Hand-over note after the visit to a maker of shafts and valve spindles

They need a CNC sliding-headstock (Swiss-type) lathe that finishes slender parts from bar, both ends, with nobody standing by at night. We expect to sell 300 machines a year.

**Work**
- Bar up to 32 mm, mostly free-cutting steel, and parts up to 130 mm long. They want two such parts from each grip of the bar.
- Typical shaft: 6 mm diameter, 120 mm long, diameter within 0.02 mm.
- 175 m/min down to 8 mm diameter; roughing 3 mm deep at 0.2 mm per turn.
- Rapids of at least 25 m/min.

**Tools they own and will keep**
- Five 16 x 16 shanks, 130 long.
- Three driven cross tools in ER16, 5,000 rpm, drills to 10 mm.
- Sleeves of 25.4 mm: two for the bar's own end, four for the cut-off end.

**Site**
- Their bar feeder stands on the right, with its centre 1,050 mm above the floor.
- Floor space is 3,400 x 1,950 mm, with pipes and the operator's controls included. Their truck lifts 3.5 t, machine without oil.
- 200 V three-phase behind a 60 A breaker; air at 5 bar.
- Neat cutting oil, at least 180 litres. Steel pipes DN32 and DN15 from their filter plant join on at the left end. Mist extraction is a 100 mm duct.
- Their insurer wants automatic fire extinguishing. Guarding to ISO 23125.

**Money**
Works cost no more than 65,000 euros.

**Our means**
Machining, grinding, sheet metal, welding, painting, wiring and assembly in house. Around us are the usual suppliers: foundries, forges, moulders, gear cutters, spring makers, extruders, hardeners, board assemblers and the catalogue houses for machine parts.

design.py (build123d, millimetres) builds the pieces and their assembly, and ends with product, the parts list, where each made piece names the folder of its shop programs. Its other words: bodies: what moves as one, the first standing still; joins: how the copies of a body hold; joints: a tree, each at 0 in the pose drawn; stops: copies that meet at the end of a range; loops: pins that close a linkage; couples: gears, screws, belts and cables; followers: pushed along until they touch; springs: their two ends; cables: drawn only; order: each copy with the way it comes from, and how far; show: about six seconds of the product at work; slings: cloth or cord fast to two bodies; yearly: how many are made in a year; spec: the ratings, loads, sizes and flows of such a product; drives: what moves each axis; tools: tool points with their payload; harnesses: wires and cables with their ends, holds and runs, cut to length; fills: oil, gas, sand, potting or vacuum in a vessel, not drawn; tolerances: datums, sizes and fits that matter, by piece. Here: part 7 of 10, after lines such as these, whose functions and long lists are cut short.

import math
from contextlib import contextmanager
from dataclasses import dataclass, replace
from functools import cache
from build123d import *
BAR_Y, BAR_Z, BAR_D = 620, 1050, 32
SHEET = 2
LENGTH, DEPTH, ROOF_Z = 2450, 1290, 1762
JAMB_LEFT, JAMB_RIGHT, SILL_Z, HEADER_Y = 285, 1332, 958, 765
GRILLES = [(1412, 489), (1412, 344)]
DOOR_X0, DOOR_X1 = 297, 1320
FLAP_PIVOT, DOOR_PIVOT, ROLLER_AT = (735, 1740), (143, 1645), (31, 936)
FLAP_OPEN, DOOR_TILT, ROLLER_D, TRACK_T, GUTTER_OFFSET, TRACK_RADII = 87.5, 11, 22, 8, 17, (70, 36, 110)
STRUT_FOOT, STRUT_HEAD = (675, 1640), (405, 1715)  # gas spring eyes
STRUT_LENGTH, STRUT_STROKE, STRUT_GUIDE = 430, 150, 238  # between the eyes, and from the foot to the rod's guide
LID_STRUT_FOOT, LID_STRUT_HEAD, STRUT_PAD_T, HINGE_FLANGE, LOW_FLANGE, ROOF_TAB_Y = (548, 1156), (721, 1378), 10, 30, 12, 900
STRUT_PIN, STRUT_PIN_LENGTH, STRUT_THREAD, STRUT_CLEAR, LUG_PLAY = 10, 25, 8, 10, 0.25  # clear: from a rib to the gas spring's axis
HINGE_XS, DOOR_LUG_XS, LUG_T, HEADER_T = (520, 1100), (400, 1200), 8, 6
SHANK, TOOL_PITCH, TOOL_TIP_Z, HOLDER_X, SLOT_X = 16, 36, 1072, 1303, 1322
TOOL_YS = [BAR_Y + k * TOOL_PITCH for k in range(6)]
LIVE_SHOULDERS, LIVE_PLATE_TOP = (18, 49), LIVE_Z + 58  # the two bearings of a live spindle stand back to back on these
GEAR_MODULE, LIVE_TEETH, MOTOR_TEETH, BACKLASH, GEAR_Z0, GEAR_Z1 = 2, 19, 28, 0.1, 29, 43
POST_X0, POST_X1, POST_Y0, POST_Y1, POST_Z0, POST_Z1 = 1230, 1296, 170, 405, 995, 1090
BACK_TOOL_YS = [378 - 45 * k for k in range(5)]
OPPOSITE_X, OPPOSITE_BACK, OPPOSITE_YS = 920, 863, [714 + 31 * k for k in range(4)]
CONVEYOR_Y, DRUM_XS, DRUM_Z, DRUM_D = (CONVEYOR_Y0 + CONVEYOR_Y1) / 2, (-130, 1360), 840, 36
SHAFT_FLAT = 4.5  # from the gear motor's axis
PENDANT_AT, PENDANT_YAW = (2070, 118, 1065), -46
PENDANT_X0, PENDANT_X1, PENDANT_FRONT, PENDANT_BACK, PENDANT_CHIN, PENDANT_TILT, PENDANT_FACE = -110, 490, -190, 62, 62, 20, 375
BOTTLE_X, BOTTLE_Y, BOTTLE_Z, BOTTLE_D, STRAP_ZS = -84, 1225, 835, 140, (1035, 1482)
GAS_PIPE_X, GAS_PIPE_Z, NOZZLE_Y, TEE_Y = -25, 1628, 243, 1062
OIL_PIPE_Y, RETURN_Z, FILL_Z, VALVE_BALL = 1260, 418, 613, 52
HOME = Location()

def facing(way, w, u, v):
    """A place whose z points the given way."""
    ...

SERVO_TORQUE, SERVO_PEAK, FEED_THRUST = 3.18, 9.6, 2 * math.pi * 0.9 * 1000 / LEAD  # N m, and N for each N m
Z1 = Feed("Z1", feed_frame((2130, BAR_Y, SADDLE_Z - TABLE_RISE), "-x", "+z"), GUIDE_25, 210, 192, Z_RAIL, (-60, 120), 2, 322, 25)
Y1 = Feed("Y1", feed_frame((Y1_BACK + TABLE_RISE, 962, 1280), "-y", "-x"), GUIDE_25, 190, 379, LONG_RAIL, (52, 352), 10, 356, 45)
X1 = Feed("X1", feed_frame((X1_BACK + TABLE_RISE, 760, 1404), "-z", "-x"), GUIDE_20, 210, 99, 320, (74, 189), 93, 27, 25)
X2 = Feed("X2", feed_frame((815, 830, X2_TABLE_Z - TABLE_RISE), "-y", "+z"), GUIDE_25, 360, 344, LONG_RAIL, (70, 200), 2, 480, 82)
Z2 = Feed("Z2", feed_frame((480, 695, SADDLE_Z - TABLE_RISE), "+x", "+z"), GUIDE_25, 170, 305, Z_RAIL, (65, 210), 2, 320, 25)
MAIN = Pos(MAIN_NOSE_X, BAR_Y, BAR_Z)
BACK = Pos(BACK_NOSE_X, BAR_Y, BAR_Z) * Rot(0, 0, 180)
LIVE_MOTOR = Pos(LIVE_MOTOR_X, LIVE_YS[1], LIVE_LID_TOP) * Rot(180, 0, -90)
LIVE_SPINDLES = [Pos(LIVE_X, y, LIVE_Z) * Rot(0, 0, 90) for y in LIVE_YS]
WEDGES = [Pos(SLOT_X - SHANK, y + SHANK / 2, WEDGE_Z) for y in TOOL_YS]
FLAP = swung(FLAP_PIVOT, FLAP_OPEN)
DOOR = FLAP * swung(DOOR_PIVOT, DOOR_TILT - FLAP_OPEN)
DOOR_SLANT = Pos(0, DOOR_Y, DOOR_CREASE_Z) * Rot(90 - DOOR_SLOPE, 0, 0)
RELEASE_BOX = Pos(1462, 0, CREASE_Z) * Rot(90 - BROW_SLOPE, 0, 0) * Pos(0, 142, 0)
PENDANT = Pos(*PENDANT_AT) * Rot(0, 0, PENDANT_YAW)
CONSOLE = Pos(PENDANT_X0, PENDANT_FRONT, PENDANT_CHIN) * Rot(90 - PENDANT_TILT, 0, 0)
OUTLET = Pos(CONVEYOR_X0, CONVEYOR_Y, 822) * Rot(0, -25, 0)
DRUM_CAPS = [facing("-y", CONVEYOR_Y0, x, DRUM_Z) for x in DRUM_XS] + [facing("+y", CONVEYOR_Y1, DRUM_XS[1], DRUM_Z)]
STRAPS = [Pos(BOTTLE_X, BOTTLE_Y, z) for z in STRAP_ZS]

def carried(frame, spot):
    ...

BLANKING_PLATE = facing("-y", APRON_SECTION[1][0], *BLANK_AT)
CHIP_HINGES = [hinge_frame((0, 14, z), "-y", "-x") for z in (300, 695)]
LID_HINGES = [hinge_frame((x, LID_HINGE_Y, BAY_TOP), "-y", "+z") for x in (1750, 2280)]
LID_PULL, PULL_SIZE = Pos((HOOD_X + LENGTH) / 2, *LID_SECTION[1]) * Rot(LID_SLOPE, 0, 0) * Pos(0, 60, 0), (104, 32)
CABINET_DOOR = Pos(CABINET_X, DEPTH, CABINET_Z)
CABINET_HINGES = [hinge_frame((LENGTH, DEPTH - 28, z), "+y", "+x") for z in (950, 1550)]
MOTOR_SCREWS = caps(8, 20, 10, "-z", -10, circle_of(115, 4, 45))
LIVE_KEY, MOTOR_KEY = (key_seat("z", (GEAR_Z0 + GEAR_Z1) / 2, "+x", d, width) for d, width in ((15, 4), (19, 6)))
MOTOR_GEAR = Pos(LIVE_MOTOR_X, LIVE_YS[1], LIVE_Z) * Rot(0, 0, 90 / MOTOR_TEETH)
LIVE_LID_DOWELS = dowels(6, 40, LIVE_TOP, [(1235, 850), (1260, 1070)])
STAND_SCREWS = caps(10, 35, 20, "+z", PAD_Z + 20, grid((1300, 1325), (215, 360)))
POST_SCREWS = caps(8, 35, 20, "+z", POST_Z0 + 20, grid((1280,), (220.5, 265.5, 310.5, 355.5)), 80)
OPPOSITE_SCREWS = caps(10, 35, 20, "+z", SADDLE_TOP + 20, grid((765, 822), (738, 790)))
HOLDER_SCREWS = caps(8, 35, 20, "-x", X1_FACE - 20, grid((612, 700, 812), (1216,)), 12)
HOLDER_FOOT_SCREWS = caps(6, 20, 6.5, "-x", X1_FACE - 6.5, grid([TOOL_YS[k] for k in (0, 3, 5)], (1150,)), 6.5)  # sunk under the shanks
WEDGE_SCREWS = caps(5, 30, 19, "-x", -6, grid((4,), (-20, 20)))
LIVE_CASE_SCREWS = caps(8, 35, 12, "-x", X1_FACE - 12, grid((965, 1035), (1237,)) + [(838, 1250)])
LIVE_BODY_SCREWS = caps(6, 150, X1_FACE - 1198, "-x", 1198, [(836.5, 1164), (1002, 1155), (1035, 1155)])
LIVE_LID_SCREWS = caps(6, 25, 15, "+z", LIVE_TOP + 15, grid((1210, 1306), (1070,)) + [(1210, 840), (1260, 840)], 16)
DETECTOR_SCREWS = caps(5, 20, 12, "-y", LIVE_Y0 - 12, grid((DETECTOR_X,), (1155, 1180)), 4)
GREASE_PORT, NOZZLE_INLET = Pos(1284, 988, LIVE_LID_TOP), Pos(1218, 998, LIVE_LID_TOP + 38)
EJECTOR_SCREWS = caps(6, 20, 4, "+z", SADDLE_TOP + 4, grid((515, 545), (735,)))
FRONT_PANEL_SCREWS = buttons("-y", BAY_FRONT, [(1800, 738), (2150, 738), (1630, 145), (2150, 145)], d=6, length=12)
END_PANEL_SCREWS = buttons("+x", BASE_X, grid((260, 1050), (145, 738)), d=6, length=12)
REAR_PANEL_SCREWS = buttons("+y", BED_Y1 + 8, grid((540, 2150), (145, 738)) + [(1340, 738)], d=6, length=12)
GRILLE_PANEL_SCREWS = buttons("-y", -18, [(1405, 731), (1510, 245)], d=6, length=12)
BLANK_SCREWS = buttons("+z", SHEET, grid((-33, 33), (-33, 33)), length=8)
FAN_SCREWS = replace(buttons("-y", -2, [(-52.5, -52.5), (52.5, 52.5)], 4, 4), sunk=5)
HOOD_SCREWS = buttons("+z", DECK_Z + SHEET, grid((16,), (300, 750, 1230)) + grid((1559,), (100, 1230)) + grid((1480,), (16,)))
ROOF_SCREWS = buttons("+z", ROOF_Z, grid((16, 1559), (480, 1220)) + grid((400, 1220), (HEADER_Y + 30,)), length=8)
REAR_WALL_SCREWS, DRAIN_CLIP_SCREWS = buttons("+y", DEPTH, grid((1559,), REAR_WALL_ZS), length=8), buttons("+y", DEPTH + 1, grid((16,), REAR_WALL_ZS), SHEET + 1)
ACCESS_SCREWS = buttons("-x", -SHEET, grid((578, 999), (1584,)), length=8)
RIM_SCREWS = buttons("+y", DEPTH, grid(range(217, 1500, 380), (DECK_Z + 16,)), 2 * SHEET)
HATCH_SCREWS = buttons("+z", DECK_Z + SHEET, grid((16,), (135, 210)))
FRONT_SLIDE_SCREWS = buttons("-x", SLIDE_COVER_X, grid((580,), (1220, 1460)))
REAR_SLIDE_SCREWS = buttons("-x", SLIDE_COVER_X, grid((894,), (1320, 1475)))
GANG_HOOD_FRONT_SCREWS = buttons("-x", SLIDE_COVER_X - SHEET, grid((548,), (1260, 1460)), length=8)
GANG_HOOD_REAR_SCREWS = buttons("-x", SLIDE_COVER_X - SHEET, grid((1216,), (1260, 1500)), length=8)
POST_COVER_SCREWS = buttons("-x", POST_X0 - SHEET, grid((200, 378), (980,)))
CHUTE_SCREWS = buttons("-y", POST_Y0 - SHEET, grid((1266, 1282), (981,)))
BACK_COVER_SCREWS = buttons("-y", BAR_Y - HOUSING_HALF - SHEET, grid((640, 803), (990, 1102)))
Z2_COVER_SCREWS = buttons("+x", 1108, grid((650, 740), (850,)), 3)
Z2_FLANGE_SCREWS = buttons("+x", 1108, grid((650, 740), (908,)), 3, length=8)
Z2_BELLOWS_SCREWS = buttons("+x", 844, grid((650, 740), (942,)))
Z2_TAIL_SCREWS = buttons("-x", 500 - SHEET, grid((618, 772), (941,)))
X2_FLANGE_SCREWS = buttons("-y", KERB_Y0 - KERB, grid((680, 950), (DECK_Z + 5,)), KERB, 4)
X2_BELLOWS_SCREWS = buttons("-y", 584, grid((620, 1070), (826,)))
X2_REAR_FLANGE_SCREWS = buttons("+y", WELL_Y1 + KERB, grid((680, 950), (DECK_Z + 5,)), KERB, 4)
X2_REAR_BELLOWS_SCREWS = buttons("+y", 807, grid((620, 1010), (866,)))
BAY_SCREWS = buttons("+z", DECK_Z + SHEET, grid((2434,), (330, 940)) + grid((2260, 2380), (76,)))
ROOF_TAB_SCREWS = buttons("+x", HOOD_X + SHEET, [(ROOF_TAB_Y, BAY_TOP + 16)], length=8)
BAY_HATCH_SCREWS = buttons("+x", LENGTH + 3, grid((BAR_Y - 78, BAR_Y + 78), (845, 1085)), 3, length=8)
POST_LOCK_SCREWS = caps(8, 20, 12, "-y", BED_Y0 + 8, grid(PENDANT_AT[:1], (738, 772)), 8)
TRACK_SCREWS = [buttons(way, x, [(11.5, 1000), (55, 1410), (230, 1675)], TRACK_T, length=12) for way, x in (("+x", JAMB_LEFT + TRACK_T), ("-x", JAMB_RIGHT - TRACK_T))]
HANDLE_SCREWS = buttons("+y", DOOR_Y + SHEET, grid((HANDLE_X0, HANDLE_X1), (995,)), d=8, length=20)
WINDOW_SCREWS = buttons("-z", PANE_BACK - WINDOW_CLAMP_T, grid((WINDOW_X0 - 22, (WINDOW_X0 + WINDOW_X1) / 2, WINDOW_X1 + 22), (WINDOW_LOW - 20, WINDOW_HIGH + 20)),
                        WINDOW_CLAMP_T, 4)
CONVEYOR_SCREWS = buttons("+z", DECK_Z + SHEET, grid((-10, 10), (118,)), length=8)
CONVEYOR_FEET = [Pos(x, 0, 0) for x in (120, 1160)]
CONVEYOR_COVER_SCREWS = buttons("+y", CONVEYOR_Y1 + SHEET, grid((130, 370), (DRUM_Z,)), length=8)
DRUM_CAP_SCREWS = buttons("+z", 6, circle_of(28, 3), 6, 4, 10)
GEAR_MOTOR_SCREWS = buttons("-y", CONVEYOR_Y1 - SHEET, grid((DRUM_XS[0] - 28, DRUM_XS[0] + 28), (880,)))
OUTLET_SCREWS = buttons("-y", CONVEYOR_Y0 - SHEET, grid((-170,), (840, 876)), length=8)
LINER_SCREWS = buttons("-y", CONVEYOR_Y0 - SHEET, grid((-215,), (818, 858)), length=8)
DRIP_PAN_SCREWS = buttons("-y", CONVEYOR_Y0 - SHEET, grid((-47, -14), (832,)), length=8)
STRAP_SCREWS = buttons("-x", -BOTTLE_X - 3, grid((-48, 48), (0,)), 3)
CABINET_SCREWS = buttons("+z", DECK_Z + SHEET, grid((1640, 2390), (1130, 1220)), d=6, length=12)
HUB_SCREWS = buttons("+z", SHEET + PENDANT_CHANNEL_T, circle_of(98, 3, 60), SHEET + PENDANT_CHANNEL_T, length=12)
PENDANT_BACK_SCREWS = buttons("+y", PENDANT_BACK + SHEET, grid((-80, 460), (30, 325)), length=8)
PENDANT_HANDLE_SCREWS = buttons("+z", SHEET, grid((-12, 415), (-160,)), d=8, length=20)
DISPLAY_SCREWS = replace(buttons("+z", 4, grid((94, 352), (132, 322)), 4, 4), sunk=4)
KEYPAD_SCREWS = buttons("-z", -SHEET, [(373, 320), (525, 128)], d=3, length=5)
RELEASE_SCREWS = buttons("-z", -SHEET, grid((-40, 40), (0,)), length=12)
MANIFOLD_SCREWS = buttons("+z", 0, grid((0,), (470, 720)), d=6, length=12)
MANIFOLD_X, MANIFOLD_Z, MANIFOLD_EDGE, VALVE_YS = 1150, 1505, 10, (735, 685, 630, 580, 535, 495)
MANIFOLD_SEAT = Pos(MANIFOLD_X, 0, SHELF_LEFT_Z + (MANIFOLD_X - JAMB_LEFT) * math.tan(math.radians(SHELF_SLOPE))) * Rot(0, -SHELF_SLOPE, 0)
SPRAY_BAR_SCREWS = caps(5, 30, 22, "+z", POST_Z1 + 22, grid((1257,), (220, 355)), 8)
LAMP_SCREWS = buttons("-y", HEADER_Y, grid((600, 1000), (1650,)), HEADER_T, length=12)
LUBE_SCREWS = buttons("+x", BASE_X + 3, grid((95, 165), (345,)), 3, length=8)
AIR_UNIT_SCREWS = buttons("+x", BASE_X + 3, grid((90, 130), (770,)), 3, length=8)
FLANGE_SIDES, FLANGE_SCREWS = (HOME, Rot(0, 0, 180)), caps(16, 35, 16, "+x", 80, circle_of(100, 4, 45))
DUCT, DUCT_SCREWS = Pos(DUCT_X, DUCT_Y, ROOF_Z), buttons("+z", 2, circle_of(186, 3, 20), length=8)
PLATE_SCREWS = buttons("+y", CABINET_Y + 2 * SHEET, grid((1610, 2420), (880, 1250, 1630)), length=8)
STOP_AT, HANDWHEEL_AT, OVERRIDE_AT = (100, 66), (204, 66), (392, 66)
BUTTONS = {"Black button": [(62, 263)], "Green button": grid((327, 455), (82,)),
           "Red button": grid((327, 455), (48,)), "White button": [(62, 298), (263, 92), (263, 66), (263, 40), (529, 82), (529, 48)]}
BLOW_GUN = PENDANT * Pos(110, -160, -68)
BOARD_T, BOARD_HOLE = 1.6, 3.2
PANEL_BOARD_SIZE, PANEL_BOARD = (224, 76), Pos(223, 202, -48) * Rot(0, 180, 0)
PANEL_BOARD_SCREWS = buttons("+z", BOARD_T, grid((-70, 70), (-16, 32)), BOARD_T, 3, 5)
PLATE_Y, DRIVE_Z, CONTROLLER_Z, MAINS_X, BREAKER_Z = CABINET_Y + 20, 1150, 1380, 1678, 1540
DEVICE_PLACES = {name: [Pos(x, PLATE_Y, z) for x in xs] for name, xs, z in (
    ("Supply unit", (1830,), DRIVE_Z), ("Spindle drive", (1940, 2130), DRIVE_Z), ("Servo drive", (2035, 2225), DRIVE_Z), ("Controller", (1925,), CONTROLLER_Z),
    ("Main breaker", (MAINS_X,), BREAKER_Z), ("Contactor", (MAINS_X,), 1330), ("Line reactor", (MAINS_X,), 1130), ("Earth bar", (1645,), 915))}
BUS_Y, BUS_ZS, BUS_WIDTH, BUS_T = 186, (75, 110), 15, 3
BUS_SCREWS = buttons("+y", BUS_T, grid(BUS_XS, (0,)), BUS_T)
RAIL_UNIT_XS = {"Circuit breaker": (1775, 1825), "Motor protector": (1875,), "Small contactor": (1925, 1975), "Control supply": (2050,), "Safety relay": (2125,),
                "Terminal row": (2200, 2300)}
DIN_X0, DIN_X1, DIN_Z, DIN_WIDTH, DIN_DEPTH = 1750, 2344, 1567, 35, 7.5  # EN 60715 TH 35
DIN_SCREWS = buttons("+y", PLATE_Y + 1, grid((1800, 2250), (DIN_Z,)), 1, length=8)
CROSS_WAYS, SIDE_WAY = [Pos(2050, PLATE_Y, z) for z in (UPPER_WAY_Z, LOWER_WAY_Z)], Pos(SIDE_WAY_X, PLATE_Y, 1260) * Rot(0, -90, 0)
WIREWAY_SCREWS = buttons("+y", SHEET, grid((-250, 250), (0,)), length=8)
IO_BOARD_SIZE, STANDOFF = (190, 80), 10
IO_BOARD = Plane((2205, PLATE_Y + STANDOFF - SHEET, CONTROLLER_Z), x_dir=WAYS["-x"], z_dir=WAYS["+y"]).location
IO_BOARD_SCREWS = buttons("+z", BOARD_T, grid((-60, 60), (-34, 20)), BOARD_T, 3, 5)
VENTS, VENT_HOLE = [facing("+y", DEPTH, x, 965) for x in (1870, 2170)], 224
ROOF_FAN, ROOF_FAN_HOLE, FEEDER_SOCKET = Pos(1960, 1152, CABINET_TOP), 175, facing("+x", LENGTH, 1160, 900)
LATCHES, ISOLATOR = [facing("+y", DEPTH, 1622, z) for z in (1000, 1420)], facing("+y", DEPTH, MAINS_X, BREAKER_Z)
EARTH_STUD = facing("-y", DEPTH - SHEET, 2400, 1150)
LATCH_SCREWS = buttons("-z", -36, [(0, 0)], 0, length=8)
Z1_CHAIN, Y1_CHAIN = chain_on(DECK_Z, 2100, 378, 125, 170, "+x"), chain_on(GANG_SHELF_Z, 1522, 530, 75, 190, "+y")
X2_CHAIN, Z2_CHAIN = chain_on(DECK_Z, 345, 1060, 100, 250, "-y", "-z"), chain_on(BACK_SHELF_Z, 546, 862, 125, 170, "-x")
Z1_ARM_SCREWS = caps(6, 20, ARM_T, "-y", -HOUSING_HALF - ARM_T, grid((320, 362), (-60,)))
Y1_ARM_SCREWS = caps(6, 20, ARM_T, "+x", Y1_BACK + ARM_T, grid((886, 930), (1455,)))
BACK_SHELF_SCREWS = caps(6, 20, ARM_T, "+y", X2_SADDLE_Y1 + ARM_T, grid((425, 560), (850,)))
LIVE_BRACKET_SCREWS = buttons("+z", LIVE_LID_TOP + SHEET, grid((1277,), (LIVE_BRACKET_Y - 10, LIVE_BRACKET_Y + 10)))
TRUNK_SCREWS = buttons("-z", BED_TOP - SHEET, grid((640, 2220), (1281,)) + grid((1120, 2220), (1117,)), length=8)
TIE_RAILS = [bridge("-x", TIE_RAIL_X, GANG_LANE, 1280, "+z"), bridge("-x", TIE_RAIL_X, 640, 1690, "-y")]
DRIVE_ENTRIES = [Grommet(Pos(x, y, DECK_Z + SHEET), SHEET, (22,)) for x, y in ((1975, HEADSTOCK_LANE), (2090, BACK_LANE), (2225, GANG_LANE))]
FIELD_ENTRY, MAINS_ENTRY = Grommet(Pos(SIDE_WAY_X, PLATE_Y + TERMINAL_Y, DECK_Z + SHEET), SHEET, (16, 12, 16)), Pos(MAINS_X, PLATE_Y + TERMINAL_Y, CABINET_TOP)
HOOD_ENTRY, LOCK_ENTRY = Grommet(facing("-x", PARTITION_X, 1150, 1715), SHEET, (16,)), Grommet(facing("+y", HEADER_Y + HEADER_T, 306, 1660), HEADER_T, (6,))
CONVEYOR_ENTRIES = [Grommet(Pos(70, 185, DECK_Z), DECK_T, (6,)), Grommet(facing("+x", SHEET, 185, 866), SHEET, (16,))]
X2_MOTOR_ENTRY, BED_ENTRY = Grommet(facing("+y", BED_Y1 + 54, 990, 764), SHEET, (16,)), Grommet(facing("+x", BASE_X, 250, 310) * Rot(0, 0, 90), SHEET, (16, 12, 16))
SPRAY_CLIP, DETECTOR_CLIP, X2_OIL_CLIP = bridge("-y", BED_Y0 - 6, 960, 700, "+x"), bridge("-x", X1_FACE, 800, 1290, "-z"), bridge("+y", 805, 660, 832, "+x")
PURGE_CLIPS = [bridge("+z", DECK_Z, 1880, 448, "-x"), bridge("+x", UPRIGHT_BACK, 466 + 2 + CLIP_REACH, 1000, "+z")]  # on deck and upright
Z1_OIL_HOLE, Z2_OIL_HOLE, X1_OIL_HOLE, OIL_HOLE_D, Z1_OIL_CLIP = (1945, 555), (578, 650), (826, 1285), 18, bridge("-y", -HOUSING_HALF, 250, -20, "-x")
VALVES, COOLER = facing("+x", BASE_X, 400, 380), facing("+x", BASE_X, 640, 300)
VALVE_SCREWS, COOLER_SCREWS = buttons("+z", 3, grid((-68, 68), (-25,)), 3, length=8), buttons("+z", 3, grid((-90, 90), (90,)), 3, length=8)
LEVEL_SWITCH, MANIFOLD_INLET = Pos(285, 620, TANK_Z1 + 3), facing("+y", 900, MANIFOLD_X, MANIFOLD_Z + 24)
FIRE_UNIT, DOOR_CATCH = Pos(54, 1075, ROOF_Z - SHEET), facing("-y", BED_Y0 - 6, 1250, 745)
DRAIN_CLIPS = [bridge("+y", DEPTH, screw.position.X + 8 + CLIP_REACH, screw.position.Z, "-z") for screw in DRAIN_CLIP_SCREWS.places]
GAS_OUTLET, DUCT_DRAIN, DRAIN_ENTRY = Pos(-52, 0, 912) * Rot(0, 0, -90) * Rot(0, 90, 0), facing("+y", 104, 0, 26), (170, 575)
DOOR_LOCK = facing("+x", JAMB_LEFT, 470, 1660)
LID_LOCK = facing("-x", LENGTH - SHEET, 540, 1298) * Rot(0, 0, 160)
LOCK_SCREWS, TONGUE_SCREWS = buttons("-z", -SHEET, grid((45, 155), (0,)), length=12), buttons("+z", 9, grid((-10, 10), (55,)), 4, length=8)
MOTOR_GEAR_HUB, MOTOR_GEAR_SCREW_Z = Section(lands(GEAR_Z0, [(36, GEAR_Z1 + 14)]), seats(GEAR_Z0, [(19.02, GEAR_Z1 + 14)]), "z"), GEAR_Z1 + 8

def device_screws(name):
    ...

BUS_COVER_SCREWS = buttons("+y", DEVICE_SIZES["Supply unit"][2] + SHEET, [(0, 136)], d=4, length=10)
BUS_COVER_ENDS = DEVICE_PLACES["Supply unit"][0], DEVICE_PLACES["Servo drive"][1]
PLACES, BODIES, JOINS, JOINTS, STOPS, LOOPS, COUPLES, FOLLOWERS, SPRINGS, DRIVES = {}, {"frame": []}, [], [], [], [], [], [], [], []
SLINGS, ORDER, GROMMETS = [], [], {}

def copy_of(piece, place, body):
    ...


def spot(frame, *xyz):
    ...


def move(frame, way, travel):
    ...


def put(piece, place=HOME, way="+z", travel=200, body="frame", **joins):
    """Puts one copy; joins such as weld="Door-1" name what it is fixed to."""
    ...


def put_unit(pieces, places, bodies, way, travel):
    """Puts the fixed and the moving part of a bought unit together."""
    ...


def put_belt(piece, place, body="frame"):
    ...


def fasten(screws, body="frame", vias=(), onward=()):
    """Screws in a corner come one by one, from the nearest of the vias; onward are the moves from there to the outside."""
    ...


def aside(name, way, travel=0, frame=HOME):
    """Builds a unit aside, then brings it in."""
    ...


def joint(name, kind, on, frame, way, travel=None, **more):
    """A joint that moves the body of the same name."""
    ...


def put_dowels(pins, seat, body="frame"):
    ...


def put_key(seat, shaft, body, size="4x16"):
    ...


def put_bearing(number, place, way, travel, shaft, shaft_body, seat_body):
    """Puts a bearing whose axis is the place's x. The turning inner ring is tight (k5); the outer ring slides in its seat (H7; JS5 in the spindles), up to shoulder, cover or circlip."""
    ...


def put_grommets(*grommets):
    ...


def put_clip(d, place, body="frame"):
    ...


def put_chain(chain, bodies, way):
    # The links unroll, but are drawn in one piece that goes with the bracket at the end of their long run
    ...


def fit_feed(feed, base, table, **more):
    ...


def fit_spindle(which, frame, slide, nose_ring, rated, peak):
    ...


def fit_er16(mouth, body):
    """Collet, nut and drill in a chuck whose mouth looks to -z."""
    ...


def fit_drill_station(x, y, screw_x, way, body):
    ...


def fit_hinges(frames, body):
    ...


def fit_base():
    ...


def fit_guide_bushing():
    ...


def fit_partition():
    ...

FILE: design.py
def fit_gang():
    for piece, screws in (("Front slide cover", FRONT_SLIDE_SCREWS), ("Rear slide cover", REAR_SLIDE_SCREWS)):
        put(piece, way="-x", body="Y1")
        fasten(screws, "Y1")
    fit_feed(X1, "Y1", "X1 slide")
    put("Turning holder", way="-x", body="X1")
    fasten(HOLDER_SCREWS, "X1")
    fasten(HOLDER_FOOT_SCREWS, "X1")
    for y, wedge in zip(TOOL_YS, WEDGES):
        put("Parting tool" if y == BAR_Y else "Turning tool", Pos(SLOT_X, y, TOOL_TIP_Z), "-x", 40, "X1")
        put("Tool wedge", wedge, "-x", 40, "X1")
        fasten(WEDGE_SCREWS.at(wedge), "X1")
        put("Set screw M6x8", wedge * facing("-x", -8, -SHANK / 2, 0), travel=15, body="X1")
    with aside("live tool unit", "-x", 150):
        case = put("Live tool case", body="X1")
        tools = [(seat, f"live tool {k + 1}", f"Live spindle-{k + 1}") for k, seat in enumerate(LIVE_SPINDLES)]
        upward = lambda z: Pos(0, 0, z) * Rot(0, -90, 0)
        for seat, body, spindle in tools:
            with aside(f"{body} spindle", "-z", 70):
                put("Live spindle", seat, body=body)
                put("Live seal", seat * Pos(0, 0, LIVE_SHOULDERS[0] - 16), "+z", 70, "X1", press=case)  # home against the bearing's outer ring
                put_bearing(7002, seat * upward(LIVE_SHOULDERS[0] - 9), "+x", 60, spindle, body, "X1")
            put_key(seat * LIVE_KEY, spindle, body)
            put("Live gear", seat, "+z", 50, body)
            fit_er16(seat * Pos(0, 0, -38), body)
            joint(body, "hinge", "X1", seat, "+z")
        put_dowels(LIVE_LID_DOWELS, case, "X1")
        put("Live bearing plate", body="X1")
        for seat, body, spindle in tools:
            put_bearing(7002, seat * upward(LIVE_SHOULDERS[1]), "+x", 20, spindle, body, "X1")
            put("Lock nut M15", seat * upward(LIVE_SHOULDERS[1] + 9), "+x", 10, body)
        put("Live tool lid", body="X1")
        fasten(LIVE_LID_SCREWS, "X1")
        put("Grease nipple", GREASE_PORT, "+z", 10, "X1")
        with aside("live tool motor", "+z", 80):
            motor = put_unit(("Servo case", "Servo shaft"), LIVE_MOTOR, ("X1", "live drive"), "+z", 0)
            put_key(MOTOR_GEAR * MOTOR_KEY, motor[1], "live drive", "6x14")
            put("Motor gear", MOTOR_GEAR, "-z", 50, "live drive")
            put("Set screw M6x8", MOTOR_GEAR * facing("+y", 17.5, 0, MOTOR_GEAR_SCREW_Z), "+z", 10, "live drive")
        fasten(MOTOR_SCREWS.at(LIVE_MOTOR), "X1")
    fasten(LIVE_CASE_SCREWS, "X1")
    fasten(LIVE_BODY_SCREWS, "X1")
    put("Breakage detector", way="-x", travel=130, body="X1")
    fasten(DETECTOR_SCREWS, "X1")
    put("Nozzle block", way=[(0, 0, 11), (-80, 0, 0)], body="X1")
    put("Live bracket", travel=30, body="X1")
    fasten(LIVE_BRACKET_SCREWS, "X1")
    put_clip(4, DETECTOR_CLIP, "X1")
    put("Gang hood", way="-x", travel=220, body="Y1")
    fasten(GANG_HOOD_FRONT_SCREWS, "Y1")
    fasten(GANG_HOOD_REAR_SCREWS, "Y1")
    joint("live drive", "hinge", "X1", LIVE_MOTOR, "-z")
    COUPLES.append({"follows": "live tool 2", "drive": "live drive", "ratio": -MOTOR_TEETH / LIVE_TEETH, "between": ["Live gear-2", "Motor gear-1"]})
    COUPLES.extend({"follows": f"live tool {a}", "drive": f"live tool {b}", "ratio": -1, "between": [f"Live gear-{a}", f"Live gear-{b}"]} for a, b in ((1, 2), (3, 2), (4, 3)))
    DRIVES.append({"joint": "live drive", "by": motor, "rated": SERVO_TORQUE, "peak": SERVO_PEAK, "speed": 24400, "brake": False})  # 6,000 rpm at the tools


def fit_back_work():
    fit_feed(X2, "frame", "X2 saddle")
    put("Back shelf", way="+y", travel=60, body="X2")
    fasten(BACK_SHELF_SCREWS, "X2")
    put_chain(X2_CHAIN, ("frame", "X2"), [(0, 100, 0), (0, 0, 32), (0, 300, 0)])
    fit_feed(Z2, "X2", "Z2 saddle", after={"X1": -X1.back})  # the gang lifts before the back spindle comes right up to the bushing
    cover = put("Z2 way cover", way=[(112, 0, 0), (0, 0, 100)], body="X2")
    put("Way cover plate", way="+x", travel=30, body="X2")
    fasten(Z2_COVER_SCREWS, "X2")
    fasten(Z2_FLANGE_SCREWS, "X2")
    fasten(Z2_BELLOWS_SCREWS, "Z2")
    SLINGS.append([cover, "X2", "Z2"])
    put("Z2 tail cover", travel=100, body="Z2")
    fasten(Z2_TAIL_SCREWS, "Z2")
    fit_spindle("Back", BACK, "Z2", "Flinger ring", 14, 24)
    with aside("ejector", "-x", 620):
        bracket = put("Ejector bracket", body="Z2")
        put("Z2 arm", way="-x", travel=30, body="Z2", weld=bracket)
        cylinder = put_unit(("Ejector cylinder", "Ejector piston"), Pos(380, BAR_Y, BAR_Z), ("Z2", "ejector"), "-x", 60)
        put("Panel nut M22", Pos(384, BAR_Y, BAR_Z), "+x", 50, "Z2")
        put("Ejector rod", Pos(402, BAR_Y, BAR_Z), "+x", 30, "ejector")
    fasten(EJECTOR_SCREWS, "Z2")
    put("Ejector head", Pos(402, BAR_Y, BAR_Z), "+x", 140, "ejector")
    joint("ejector", "slide", "Z2", Pos(380, BAR_Y, BAR_Z), "+x", (0, 100))
    STOPS.extend({"joint": "ejector", "at": at, "between": cylinder[::-1]} for at in (0, 100))
    DRIVES.append({"joint": "ejector", "by": cylinder, "rated": 245, "peak": 245, "speed": 300, "brake": False})
    put("Opposite post", body="Z2")
    fasten(OPPOSITE_SCREWS, "Z2")
    fit_drill_station(OPPOSITE_X, OPPOSITE_YS[1], OPPOSITE_X - 45, "-x", "Z2")  # one station is tooled
    with aside("back spindle cover", "+z", 300):
        cover = put("Back spindle cover", body="Z2")
        put("Back cover side", way="+y", body="Z2", weld=cover)
        put("Back spindle shield", way="+x", body="Z2", weld=cover)
    fasten(BACK_COVER_SCREWS, "Z2")
    for piece, screws in (("Back post stand", STAND_SCREWS), ("Back post", POST_SCREWS)):
        put(piece)
        fasten(screws)
    for y in BACK_TOOL_YS:
        fit_drill_station(POST_X0, y, 1275, "+x", "frame")
    put("Post cover", way="-x", travel=100)
    fasten(POST_COVER_SCREWS)
    with aside("parts chute", "-y", 200):
        chute = put("Parts chute")
        back = put("Chute back", way="+y", travel=30, weld=chute)
        put("Chute ramp", way="-z", travel=100, weld=back)
        put("Chute top", weld=chute)
    fasten(CHUTE_SCREWS, vias=[(1290, 0, 975)])
    with aside("spray bar", "+z", 60):
        bar = put("Spray bar")
        for y in BACK_TOOL_YS:
            put("Spray pipe", Pos(POST_X0, y, 1105), "-x", 20, glue=bar)  # retaining compound
        put("Hose elbow", Pos(1243, POST_Y0, 1105), "-y", 20)
    fasten(SPRAY_BAR_SCREWS)
    cover = put("X2 way cover", way=[(0, 0, 15), (0, -600, 0)])
    fasten(X2_FLANGE_SCREWS)
    fasten(X2_BELLOWS_SCREWS, "X2")
    put_clip(4, X2_OIL_CLIP, "X2")
    rear_cover = put("X2 rear cover", way=[(0, 0, 10), (0, 400, 0)])
    fasten(X2_REAR_FLANGE_SCREWS)
    fasten(X2_REAR_BELLOWS_SCREWS, "X2")
    SLINGS.extend([[cover, "frame", "X2"], [rear_cover, "frame", "X2"]])
    put_chain(Z2_CHAIN, ("Z2", "X2"), [(0, 400, 0)])


def fit_conveyor():
    drums = [Pos(x, CONVEYOR_Y, DRUM_Z) for x in DRUM_XS]
    with aside("conveyor", "-y", 200):
        frame = put("Conveyor frame")
        put("Conveyor bed", weld=frame)
        for foot in CONVEYOR_FEET:
            put("Conveyor foot", foot, "-z", 30, weld=frame)
        for place, body, between_collars in zip(drums, ("conveyor", "tail drum"), ([(-22, 0, 0), (0, 0, 104)], [(60, 0, 104)])):
            put("Conveyor drum", place, between_collars, body=body)
            joint(body, "hinge", "frame", place, "-y")
        for cap in DRUM_CAPS:
            put("Drum cap", cap, travel=40)
            fasten(DRUM_CAP_SCREWS.at(cap))
        motor = put_unit(("Conveyor motor", "Conveyor motor shaft"), HOME, ("frame", "conveyor"), "+y", 50)
        fasten(GEAR_MOTOR_SCREWS)
        put("Set screw M6x8", drums[0] * Pos(0, 25, SHAFT_FLAT + 8), travel=60, body="conveyor")
        belt = put_belt("Conveyor belt", HOME)
        put("Conveyor cover", travel=90)
        fasten(CONVEYOR_COVER_SCREWS)
        put("Outlet slide", OUTLET, "-x", 100)
        fasten(OUTLET_SCREWS)
        put("Outlet liner", OUTLET, "-x", 100)
        fasten(LINER_SCREWS)
        put("Drip pan", way="-z", travel=80)
        fasten(DRIP_PAN_SCREWS)
    fasten(CONVEYOR_SCREWS.at(*CONVEYOR_FEET))
    COUPLES.append({"follows": "tail drum", "drive": "conveyor", "between": ["Conveyor drum-2", "Conveyor drum-1"], "belt": belt})
    DRIVES.append({"joint": "conveyor", "by": motor, "rated": 0.6, "peak": 1, "speed": 1800, "brake": False})


def fit_hood():
    with aside("hood", [(0, -26, 0), (0, 0, 1000)]):
        front = put("Front cover")
        left = put("Left wall", way="+y", weld=front)
        right = put("Right wall", way="+y", weld=front)
        put("Gang shelf", way="-x", weld=right)
        for rail in TIE_RAILS:
            put("Tie rail", rail, weld=right)
        put("Panel gutter", way="-x", weld=left)
        cheeks = [put(piece, Pos(x, 0, 0), "+y", weld=front) for piece, x in (("Left cheek", JAMB_LEFT - SHEET), ("Right cheek", JAMB_RIGHT))]
        for cheek, way, x in zip(cheeks, ("+x", "-x"), (JAMB_LEFT, JAMB_RIGHT - 28)):
            put("Door gutter", Pos(x, 0, 0), way, weld=cheek)
        put("Side gutter", Pos(JAMB_RIGHT, 0, 0), "-x", weld=cheeks[1])
        header = put("Header", way="+y", weld=cheeks)
        put("Drip shelf", MANIFOLD_SEAT, [(0, 0, -200)], weld=header)
        for x in HINGE_XS:
            put("Hinge lug", Pos(x, 0, 0), weld=header)
        put("Name plate", way="-y", glue=front)
        put("Release box", RELEASE_BOX)
        fasten(RELEASE_SCREWS.at(RELEASE_BOX))
        put("Machine lamp", way="+y")
        fasten(LAMP_SCREWS)
        put("Door lock", DOOR_LOCK, travel=30)
        fasten(LOCK_SCREWS.at(DOOR_LOCK))
        put_grommets(LOCK_ENTRY)
        with aside("oil manifold", "-z", 100):
            put("Oil manifold")
            put("Hose tail", MANIFOLD_INLET, travel=20)
            hoses = ("Rear hose", "Outer live tool hose", "Inner live tool hose", "Turning tool hose", "Back post hose", "Cut-off hose")
            for hose, y in zip(hoses, VALVE_YS):
                put(hose, Pos(MANIFOLD_X, y, MANIFOLD_Z), "-z", 14)
        fasten(MANIFOLD_SCREWS.at(MANIFOLD_SEAT * Pos(0, 0, SHEET)))
    fasten(HOOD_SCREWS, vias=[(120, 700, 850), (1480, 170, 850), (1500, 1230, 850)])
    nozzle = put("Gas nozzle", Pos(0, NOZZLE_Y, GAS_PIPE_Z), "-x", 50)
    put("Panel nut M16", Pos(SHEET, NOZZLE_Y, GAS_PIPE_Z), "+x", 50)
    pipe = put("Gas pipe", Pos(GAS_PIPE_X, NOZZLE_Y + 20, GAS_PIPE_Z), "+y", 30, crimp=nozzle)
    put("Gas tee", Pos(GAS_PIPE_X, TEE_Y, GAS_PIPE_Z), "+y", 30, crimp=pipe)
    put("Conveyor hatch", way="-x", travel=35)
    fasten(HATCH_SCREWS, vias=[(120, 300, 850)])
    bead = copy_of("Deck sealant", HOME, "frame")
    ORDER.append({"put": [bead], "in_place": "poured"})
    JOINS.append([bead, "Left deck-1", "glue"])
    put_grommets(CONVEYOR_ENTRIES[1])
    put("Y1 arm", way=[(0, 0, 138), (-18, 0, 0), (0, 0, 220)], body="Y1")
    fasten(Y1_ARM_SCREWS, "Y1")
    put_chain(Y1_CHAIN, ("Y1", "frame"), [(0, -90, 0), (0, 0, 80), (-20, 0, 0), (0, 0, 400)])
    with aside("roof", "+z", 80):
        put("Roof")
        put("Fire unit", FIRE_UNIT, "-z", 20)
        put("Panel nut M16", FIRE_UNIT * Pos(0, 0, SHEET) * Rot(0, -90, 0), "+x", 20)
    fasten(ROOF_SCREWS)
    duct = put("Mist duct", DUCT)
    fasten(DUCT_SCREWS.at(DUCT))
    for piece, z, turn in (("Duct clamp 160", 52, -30), ("Duct clamp 160", 104, -30), ("Duct clamp 100", 221, -100)):
        put(piece, DUCT * Pos(0, 0, z) * Rot(0, 0, turn), travel=300, clamp=duct)
    straps = [put("Cylinder strap", strap, "-x") for strap in STRAPS]
    fasten(STRAP_SCREWS.at(*STRAPS))
    bottle = Pos(BOTTLE_X, BOTTLE_Y, BOTTLE_Z) * Rot(0, 0, -5)
    put("Gas cylinder", bottle, travel=700, clamp=straps)
    put("Valve guard", bottle)
    put("Gas valve", bottle, travel=200)
    put("Hose elbow", bottle * GAS_OUTLET, "-y", 40)


def fit_gas_spring(kind, number, lug, head, body, way, swing, stroke):
    """Its foot stands beside the lug's face, and its head, at (y, z), goes with the body."""
    tube_body, rod_body, (x, y, z) = f"gas spring {number}", f"gas rod {number}", spot(lug, LUG_T + LUG_PLAY + STRUT_CLEAR, 0, 0)
    lean = Rot(math.degrees(math.atan2(y - head[0], head[1] - z)), 0, 0) * Rot(*lug.orientation)
    foot = Pos(x, y, z) * lean
    joint(tube_body, "hinge", "frame", foot, "+x", swing)
    joint(rod_body, "slide", tube_body, foot * Pos(0, 0, STRUT_GUIDE + 2), "+z", stroke)
    LOOPS.append({"between": [rod_body, body], "at": [x, *head], "axis": [1, 0, 0]})
    return put_unit((f"{kind} tube", f"{kind} rod"), (foot, Pos(x, *head) * lean), (tube_body, rod_body), way, 0)


def fit_door():
    behind = [move(DOOR * DOOR_SLANT, "-z", 80)]
    with aside("door", "+z", 900):
        door = put("Door", DOOR, body="door")
        for x, way in ((DOOR_X0, "-x"), (DOOR_X1 - 5, "+x")):
            put("Door stile", DOOR * Pos(x, 0, 0), way, 30, "door", weld=door)
        for x in DOOR_LUG_XS:
            put("Door lug", DOOR * Pos(x, 0, 0), behind, body="door", weld=door)
        put("Window seat", DOOR * DOOR_SLANT, "-z", 60, "door", weld=door)
        tape = put("Window seal", DOOR * DOOR_SLANT, "-z", 60, "door", glue=door)
        put("Window", DOOR * DOOR_SLANT, "-z", 60, "door", glue=tape)
        put("Window clamp", DOOR * DOOR_SLANT, "-z", 60, "door")
        fasten(WINDOW_SCREWS.at(DOOR * DOOR_SLANT), "door")
        put("Door handle", DOOR, "-y", 60, "door")
        fasten(HANDLE_SCREWS.at(DOOR), "door")
        for x, turn in ((DOOR_X0, 180), (DOOR_X1, 0)):
            put("Door roller", DOOR * Pos(x, *ROLLER_AT) * Rot(0, 0, turn), "+x", 20, "door")  # its ring turns on the stud, but is drawn in one with it
        with aside("flap", behind):
            flap = put("Flap", FLAP, body="flap")
            for piece, xs in (("Flap rib", HINGE_XS), ("Flap arm", DOOR_LUG_XS)):
                for x in xs:
                    put(piece, FLAP * Pos(x + LUG_T + LUG_PLAY, 0, 0), "-z", 150, "flap", weld=flap)
            put("Lock tongue", FLAP * DOOR_LOCK, travel=30, body="flap")
            fasten(TONGUE_SCREWS.at(FLAP * DOOR_LOCK), "flap")
        for x in DOOR_LUG_XS:
            put("Pivot screw", DOOR * Pos(x + LUG_T, *DOOR_PIVOT), [(25, 0, 0), (0, 0, -750)], body="door")
        for x, way in ((JAMB_LEFT, "-x"), (JAMB_RIGHT - TRACK_T, "+x")):
            put("Door track", Pos(x, 0, 0), way, 20)
    for screws in TRACK_SCREWS:
        fasten(screws)
    head = carried(FLAP, STRUT_HEAD)
    for k, x in enumerate(HINGE_XS):
        put("Pivot screw", Pos(x + LUG_T, *FLAP_PIVOT), [(25, 0, 0), (0, -150, 100)])
        strut = fit_gas_spring("Gas spring", k + 1, Pos(x + LUG_T, *STRUT_FOOT), head, "flap", [(40, 0, 0), (0, -70, 140)], (-5, 80), (-STRUT_STROKE, 0))
        put("Strut screw", Pos(x + LUG_T, *STRUT_FOOT), [(45, 0, 0), (0, -100, 200)])
        put("Strut screw", Pos(x + 2 * LUG_T + LUG_PLAY, *head), [(40, 0, 0), (0, -100, 0)], body="flap")
    # The springs hold the door up with 47 N at its handle; below the top quarter its weight wins, by 18 N at most
    joint("flap", "hinge", "frame", Pos(HINGE_XS[0], *FLAP_PIVOT), "+x", (0, FLAP_OPEN), holds_by=strut)
    joint("door", "hinge", "flap", FLAP * Pos(DOOR_LUG_XS[0], *DOOR_PIVOT), "+x", (-80, 2))
    FOLLOWERS.append({"joint": "door", "between": ["Door stile-2", "Door gutter-2"], "toward": 1})
    STOPS.append({"joint": "flap", "at": 0, "between": [flap, "Hinge lug-1"]})


def fit_cabinet():
    with aside("cabinet", "+z", 100):
        shell = put("Cabinet shell")
        rim = [shell] + [put(piece, way="+y", travel=300, weld=shell) for piece in ("Cabinet floor", "Cabinet top")]
        with aside("mounting plate", "+y", 300):
            plate = put("Mounting plate")
            for screw in IO_BOARD_SCREWS.at(IO_BOARD).places:
                put("Board standoff", screw * Pos(0, 0, -BOARD_T - STANDOFF), "-z", 15, press=plate)
        fasten(PLATE_SCREWS)
        for name, places in DEVICE_PLACES.items():
            for place in places:
                put(name, place, "+y", 300)
            fasten(device_screws(name).at(*places))
        for z in BUS_ZS:
            seat = Pos(0, PLATE_Y + BUS_Y, DRIVE_Z + z)
            put("Bus bar", seat, "+y", 100)
            fasten(BUS_SCREWS.at(seat))
        put("Bus cover", way="+y")
        fasten(BUS_COVER_SCREWS.at(*BUS_COVER_ENDS))
        rail = put("DIN rail", way="+y", travel=300)
        fasten(DIN_SCREWS)
        for name, xs in RAIL_UNIT_XS.items():
            for x in xs:
                put(name, Pos(x, PLATE_Y, DIN_Z), "+y", 300, snap=rail)
        for piece, place in zip(("Cross wireway", "Cross wireway", "Side wireway"), (*CROSS_WAYS, SIDE_WAY)):
            put(piece, place, "+y", 300)
            fasten(WIREWAY_SCREWS.at(place))
        put("IO board", IO_BOARD, travel=300)
        fasten(IO_BOARD_SCREWS.at(IO_BOARD))
        put("Roof fan", ROOF_FAN, travel=30, snap=rim[2])
        put("Mains gland", MAINS_ENTRY, travel=20, snap=rim[2])
        put("Feeder socket", FEEDER_SOCKET, travel=20)
        put("Panel nut M16", FEEDER_SOCKET * Pos(0, 0, -SHEET) * Rot(0, 90, 0), [move(FEEDER_SOCKET, "-z", 18), (0, 300, 0)])
        put_grommets(*DRIVE_ENTRIES, FIELD_ENTRY)
        put("Cabinet seal", way="+y", travel=20, glue=rim)
    fasten(CABINET_SCREWS)


def fit_bay():
    put("Z1 arm", way="-y", travel=60, body="Z1")
    fasten(Z1_ARM_SCREWS.at(MAIN), "Z1")
    put_clip(4, MAIN * Z1_OIL_CLIP, "Z1")
    for clip in PURGE_CLIPS:
        put_clip(4, clip)
    put_chain(Z1_CHAIN, ("Z1", "frame"), [(0, -90, 0), (0, 0, 600)])
    with aside("bay cover", "+x", 900):
        wall = put("Bay end wall")
        sill = put("Bay sill", way="-x", weld=wall)
        put("Bay roof", way="-x", weld=wall)
        foot = Pos(LENGTH - SHEET - STRUT_PAD_T, *LID_STRUT_FOOT) * Rot(0, 0, 180)
        head = Pos(foot.position.X - LUG_T - LUG_PLAY, *LID_STRUT_HEAD) * Rot(0, 0, 180)
        put("Strut lug", foot, "+x", 20, weld=wall)
        put("Door lock", LID_LOCK, travel=30)
        fasten(LOCK_SCREWS.at(LID_LOCK))
        with aside("bay lid unit", "+z", 100):
            lid = put("Bay lid", body="bay lid")
            put("Lid rib", Pos(head.position.X, 0, 0), "-z", 40, "bay lid", weld=lid)
            put("Lid pull", LID_PULL, "+z", 30, "bay lid", snap=lid)
            put("Lid tab", way="-z", travel=40, body="bay lid", weld=lid)
            put("Lock tongue", LID_LOCK, "-y", 30, "bay lid")
            fasten(TONGUE_SCREWS.at(LID_LOCK), "bay lid")
        fit_hinges(LID_HINGES, "bay lid")
        strut = fit_gas_spring("Lid spring", 3, foot, LID_STRUT_HEAD, "bay lid", [(-60, 0, 0)], (-15, 15), (0, STRUT_STROKE))
        put("Strut screw", foot, "+x", 40)
        put("Strut screw", head, "+x", 40, "bay lid")
    fasten(BAY_SCREWS, vias=[(2390, 400, 822)], onward=[(42, 0, BAR_Z - 822), (0, BAR_Y - 400, 0), (60, 0, 0)])
    fasten(ROOF_TAB_SCREWS)
    with aside("bay hatch with the bar guide", "+x", 60):
        put("Bar guide", Pos(0, BAR_Y, BAR_Z), "+x", 60, weld=put("Bay hatch"))
    fasten(BAY_HATCH_SCREWS)
    # Shut, the lid's 27 N m outweigh the spring's 20; from 20 degrees the spring lifts it
    joint("bay lid", "hinge", "frame", LID_HINGES[0] * Pos(0, 0, 5.5), "-y", (0, 124), holds_by=strut)
    STOPS.extend([{"joint": "bay lid", "at": 0, "between": [lid, sill]}, {"joint": "bay lid", "at": 124, "between": [lid, "Cabinet shell-1"]}])
    put("Bar stock", Pos(0, BAR_Y, BAR_Z), "+x", 1200, "main spindle", clamp="Collet-1")


def fit_pendant():
    face, body = PENDANT * CONSOLE, "pendant"
    post = put("Pendant post", Pos(*PENDANT_AT), travel=260)
    fasten(POST_LOCK_SCREWS)
    pin = put("Dowel 8x20", Pos(*PENDANT_AT) * Pos(-40, 0, -57), travel=90, press=post)
    with aside("pendant", "+z", 100):
        box = put("Pendant box", PENDANT, body=body)
        channel = put("Pendant channel", PENDANT, "-x", 620, body, weld=box)
        for x, way in ((PENDANT_X0, "-x"), (PENDANT_X1 - SHEET, "+x")):
            put("Pendant end", PENDANT * Pos(x, 0, 0), way, 30, body, weld=[box, channel])
        hub = put("Pendant hub", PENDANT, "-z", 30, body)
        fasten(HUB_SCREWS.at(PENDANT), body, [spot(PENDANT, 0, 120, 280)])
        handle = put("Pendant handle", PENDANT, "-z", 30, body)
        fasten(PENDANT_HANDLE_SCREWS.at(PENDANT), body, [spot(PENDANT, 190, 150, 200)])
        for unit in (("Display", "Display glass"), ("Keypad", "Key mat")):
            put_unit(unit, face, (body, body), "+z", 60)
        fasten(DISPLAY_SCREWS.at(face), body)
        fasten(KEYPAD_SCREWS.at(face), body, [spot(PENDANT, 340, 150, 180)])
        put("Panel board", face * PANEL_BOARD, [move(face, "-z", 70), move(PENDANT, "+y", 150)], body=body)
        fasten(PANEL_BOARD_SCREWS.at(face * PANEL_BOARD), body)
        put("Stop collar", face * Pos(*STOP_AT), travel=20, body=body)
        for piece, at, rise in (("Emergency stop", STOP_AT, 1.5), ("Handwheel", HANDWHEEL_AT, 0), ("Override switch", OVERRIDE_AT, 0)):
            put(piece, face * Pos(*at, rise), travel=60, body=body)
            put("Panel nut M22", face * Pos(*at, -SHEET) * Rot(0, 90, 0), "+x", 50, body)
        for piece, spots in BUTTONS.items():
            for at in spots:
                put(piece, face * Pos(*at), travel=60, body=body, snap=box)
    through_back = [(0, 0, 70), move(PENDANT, "+y", 110)]
    washer = put("Friction washer", Pos(*PENDANT_AT), through_back)
    put("Lock nut M60", Pos(*PENDANT_AT) * Pos(0, 0, 4) * Rot(0, -90, 0), through_back)
    put("Blow gun", BLOW_GUN, [(0, 0, 15), move(PENDANT, "-y", 80)], body=body, rests=handle)
    joint(body, "hinge", "frame", Pos(*PENDANT_AT), "+z", (-90 - PENDANT_YAW, -PENDANT_YAW), holds_by=[washer, hub])
    STOPS.extend({"joint": body, "at": at, "between": [hub, pin]} for at in (-90 - PENDANT_YAW, -PENDANT_YAW))

def fit_panels():
    with aside("rear panel with its gutter", "+y", 260):
        put("Return gutter", way="-y", weld=put("Rear panel"))
    fasten(REAR_PANEL_SCREWS)
    for piece, way, screws in (("Front panel", "-y", FRONT_PANEL_SCREWS), ("End panel", "+x", END_PANEL_SCREWS),
                               ("Lubricator", "+x", LUBE_SCREWS), ("Air unit", "+x", AIR_UNIT_SCREWS)):
        put(piece, way=way, travel=40)
        fasten(screws)
    for piece, place, screws in (("Valve terminal", VALVES, VALVE_SCREWS), ("Oil cooler", COOLER, COOLER_SCREWS)):
        put(piece, place, [(40, 0, 0), (0, 0, 25), (300, 0, 0)])
        fasten(screws.at(place))
    put_grommets(X2_MOTOR_ENTRY, BED_ENTRY)
    for place in GRILLE_PANEL_SCREWS.places:
        put("Panel standoff", Pos(place.position.X, -16, place.position.Z), "-y", 20)
    with aside("grille panel", "-y", 120):
        put("Grille panel")
        for x, z in GRILLES:
            put("Fan", Pos(x, -18, z), "+y", 100)
            put("Fan grille", Pos(x, -18, z), "-y", 30)
            fasten(FAN_SCREWS.at(Pos(x, -18, z)))
    fasten(GRILLE_PANEL_SCREWS)
    with aside("chip door unit", "-y", 200):
        door = put("Chip door", body="chip door")
        put("Door stiffener", way="+y", body="chip door", weld=door)
        put("Blanking plate", BLANKING_PLATE, body="chip door")
        fasten(BLANK_SCREWS.at(BLANKING_PLATE), "chip door")
    fit_hinges(CHIP_HINGES, "chip door")
    joint("chip door", "hinge", "frame", CHIP_HINGES[0] * Pos(0, 0, 5.5), "-y", (0, 133.5))
    STOPS.append({"joint": "chip door", "at": 0, "between": [door, "Door catch-1"]})
    seat = Pos(-40, OIL_PIPE_Y, RETURN_Z)
    with aside("return valve unit", "-x", 40):
        valve = put_unit(("Return valve", "Return valve lever"), seat, ("frame", "return valve"), "-x", 0)
        for side in FLANGE_SIDES:
            put("Pipe flange", seat * side, "+x", 20)
            fasten(FLANGE_SCREWS.at(seat * side))
    joint("return valve", "hinge", "frame", seat * Pos(0, 45, 0), "+y", (0, 90), holds_by=valve[::-1])
    put("Return elbow", Pos(-110, OIL_PIPE_Y, RETURN_Z), "-x", 40)
    put("Fill valve", Pos(-55, OIL_PIPE_Y, FILL_Z), "-x", 40)
    put("Fill elbow", Pos(-75, OIL_PIPE_Y, FILL_Z), "-x", 40)


def close_up():
    """The trunk takes the lines; then the last covers go on."""
    put("Cable trunk", way="-z", travel=40)
    fasten(TRUNK_SCREWS)
    put("Pendant back", PENDANT, "+y", 30, "pendant")
    fasten(PENDANT_BACK_SCREWS.at(PENDANT), "pendant")
    for piece, way, travel, screws in (("Rear wall", "+y", 35, REAR_WALL_SCREWS), ("Access panel", "+z", 15, ACCESS_SCREWS)):
        put(piece, way=way, travel=travel)
        fasten(screws)
    for clip in DRAIN_CLIPS:
        put("Clip 16", clip, travel=10)
    fasten(DRAIN_CLIP_SCREWS)
    fasten(RIM_SCREWS)
    body, latches = "cabinet door", [f"latch {k + 1}" for k in range(len(LATCHES))]
    with aside(body, [(11, 0, 0), (0, 200, 0)]):
        door = put("Cabinet door", CABINET_DOOR, body=body)
        put("Earth stud", EARTH_STUD, travel=20, body=body, weld=door)
        put("Earth nut", EARTH_STUD * Pos(0, 0, 4), travel=20, body=body)
        put("Isolator handle", ISOLATOR, travel=40, body=body)
        for vent in VENTS:
            put("Inlet filter", vent, travel=30, body=body, snap=door)
        for latch, place in zip(latches, LATCHES):
            housing, spindle = put_unit(("Latch housing", "Latch spindle"), place, (body, latch), "+z", 50)
            joint(latch, "hinge", body, place, "+z", holds_by=[spindle, housing])
        for place in (ISOLATOR, *LATCHES):
            put("Panel nut M22", place * Pos(0, 0, -SHEET) * Rot(0, 90, 0), "+x", 50, body)
        for latch, place in zip(latches, LATCHES):
            put("Latch cam", place, "-z", 10, latch)
            fasten(LATCH_SCREWS.at(place), latch)
    fit_hinges(CABINET_HINGES, body)
    joint(body, "hinge", "frame", CABINET_HINGES[0] * Pos(0, 0, 5.5), "-y", (0, 179.5), after=dict.fromkeys(latches, 90))
    STOPS.append({"joint": body, "at": 0, "between": [door, "Cabinet seal-1"]})


fit_base()
fit_feed(Z1, "frame", "Z1 saddle")
fit_spindle("Main", MAIN, "Z1", "Spindle pulley", 24, 48)
fit_guide_bushing()
fit_feed(Y1, "frame", "Y1 saddle")
fit_partition()
fit_gang()
fit_back_work()
fit_conveyor()
fit_hood()
fit_door()
fit_cabinet()
fit_bay()
fit_pendant()
fit_panels()
close_up()


# Wiring. Runs are listed from the source outward, and every hold points that way.

PLUG_LENGTHS = {"M17": 52, "M12": 40, "M8": 30, "D-sub": 34, "RJ45": 22, "pluggable": 10, "ring": 11, "ferrule": 5, "JST": 4, "screw": 2}


@dataclass
class Station:
    """An end or a hold: its entry in the harness, and where and which way the bundle leaves it."""
    entry: dict
    at: Vector
    along: Vector
    lift: Vector = None

    @property
    def steps(self):
        return max(STEPS.get(self.entry.get(key), ()) for key in ("on", "tie", "by", "board"))


def axes(place):
    plane = Plane(place)
    return plane.origin, plane.x_dir, plane.z_dir


def listed(vector):
    return [round(c, 3) + 0 for c in vector]


def free_length(spots, first, last):
    """Length of an easy curve through the spots, with the given headings at its ends."""
    headings = [first, *[((b - a).normalized() + (c - b).normalized()).normalized() for a, b, c in zip(spots, spots[1:], spots[2:])], last]
    length = 0
    for a, b, out, back in zip(spots, spots[1:], headings, headings[1:]):
        reach = lambda way: (b - a).length / (1.5 + 1.5 * max(way.dot((b - a).normalized()), 0))
        length += Edge.make_bezier(a, a + out * reach(out), b - back * reach(back), b).length
    return math.ceil(length + 0.5) if length > 80 else round(length + 0.15, 1)


def steps_of(order, path=()):
    """For each copy, the numbers and names of the steps that bring it, from its outermost group inward."""
    for number, entry in enumerate(order):
        if "group" in entry:
            yield from steps_of(entry["steps"], (*path, (number, "@" + entry["group"])))
        else:
            yield from ((name, (*path, (number, name))) for name in entry["put"])


STEPS = dict(steps_of(ORDER))
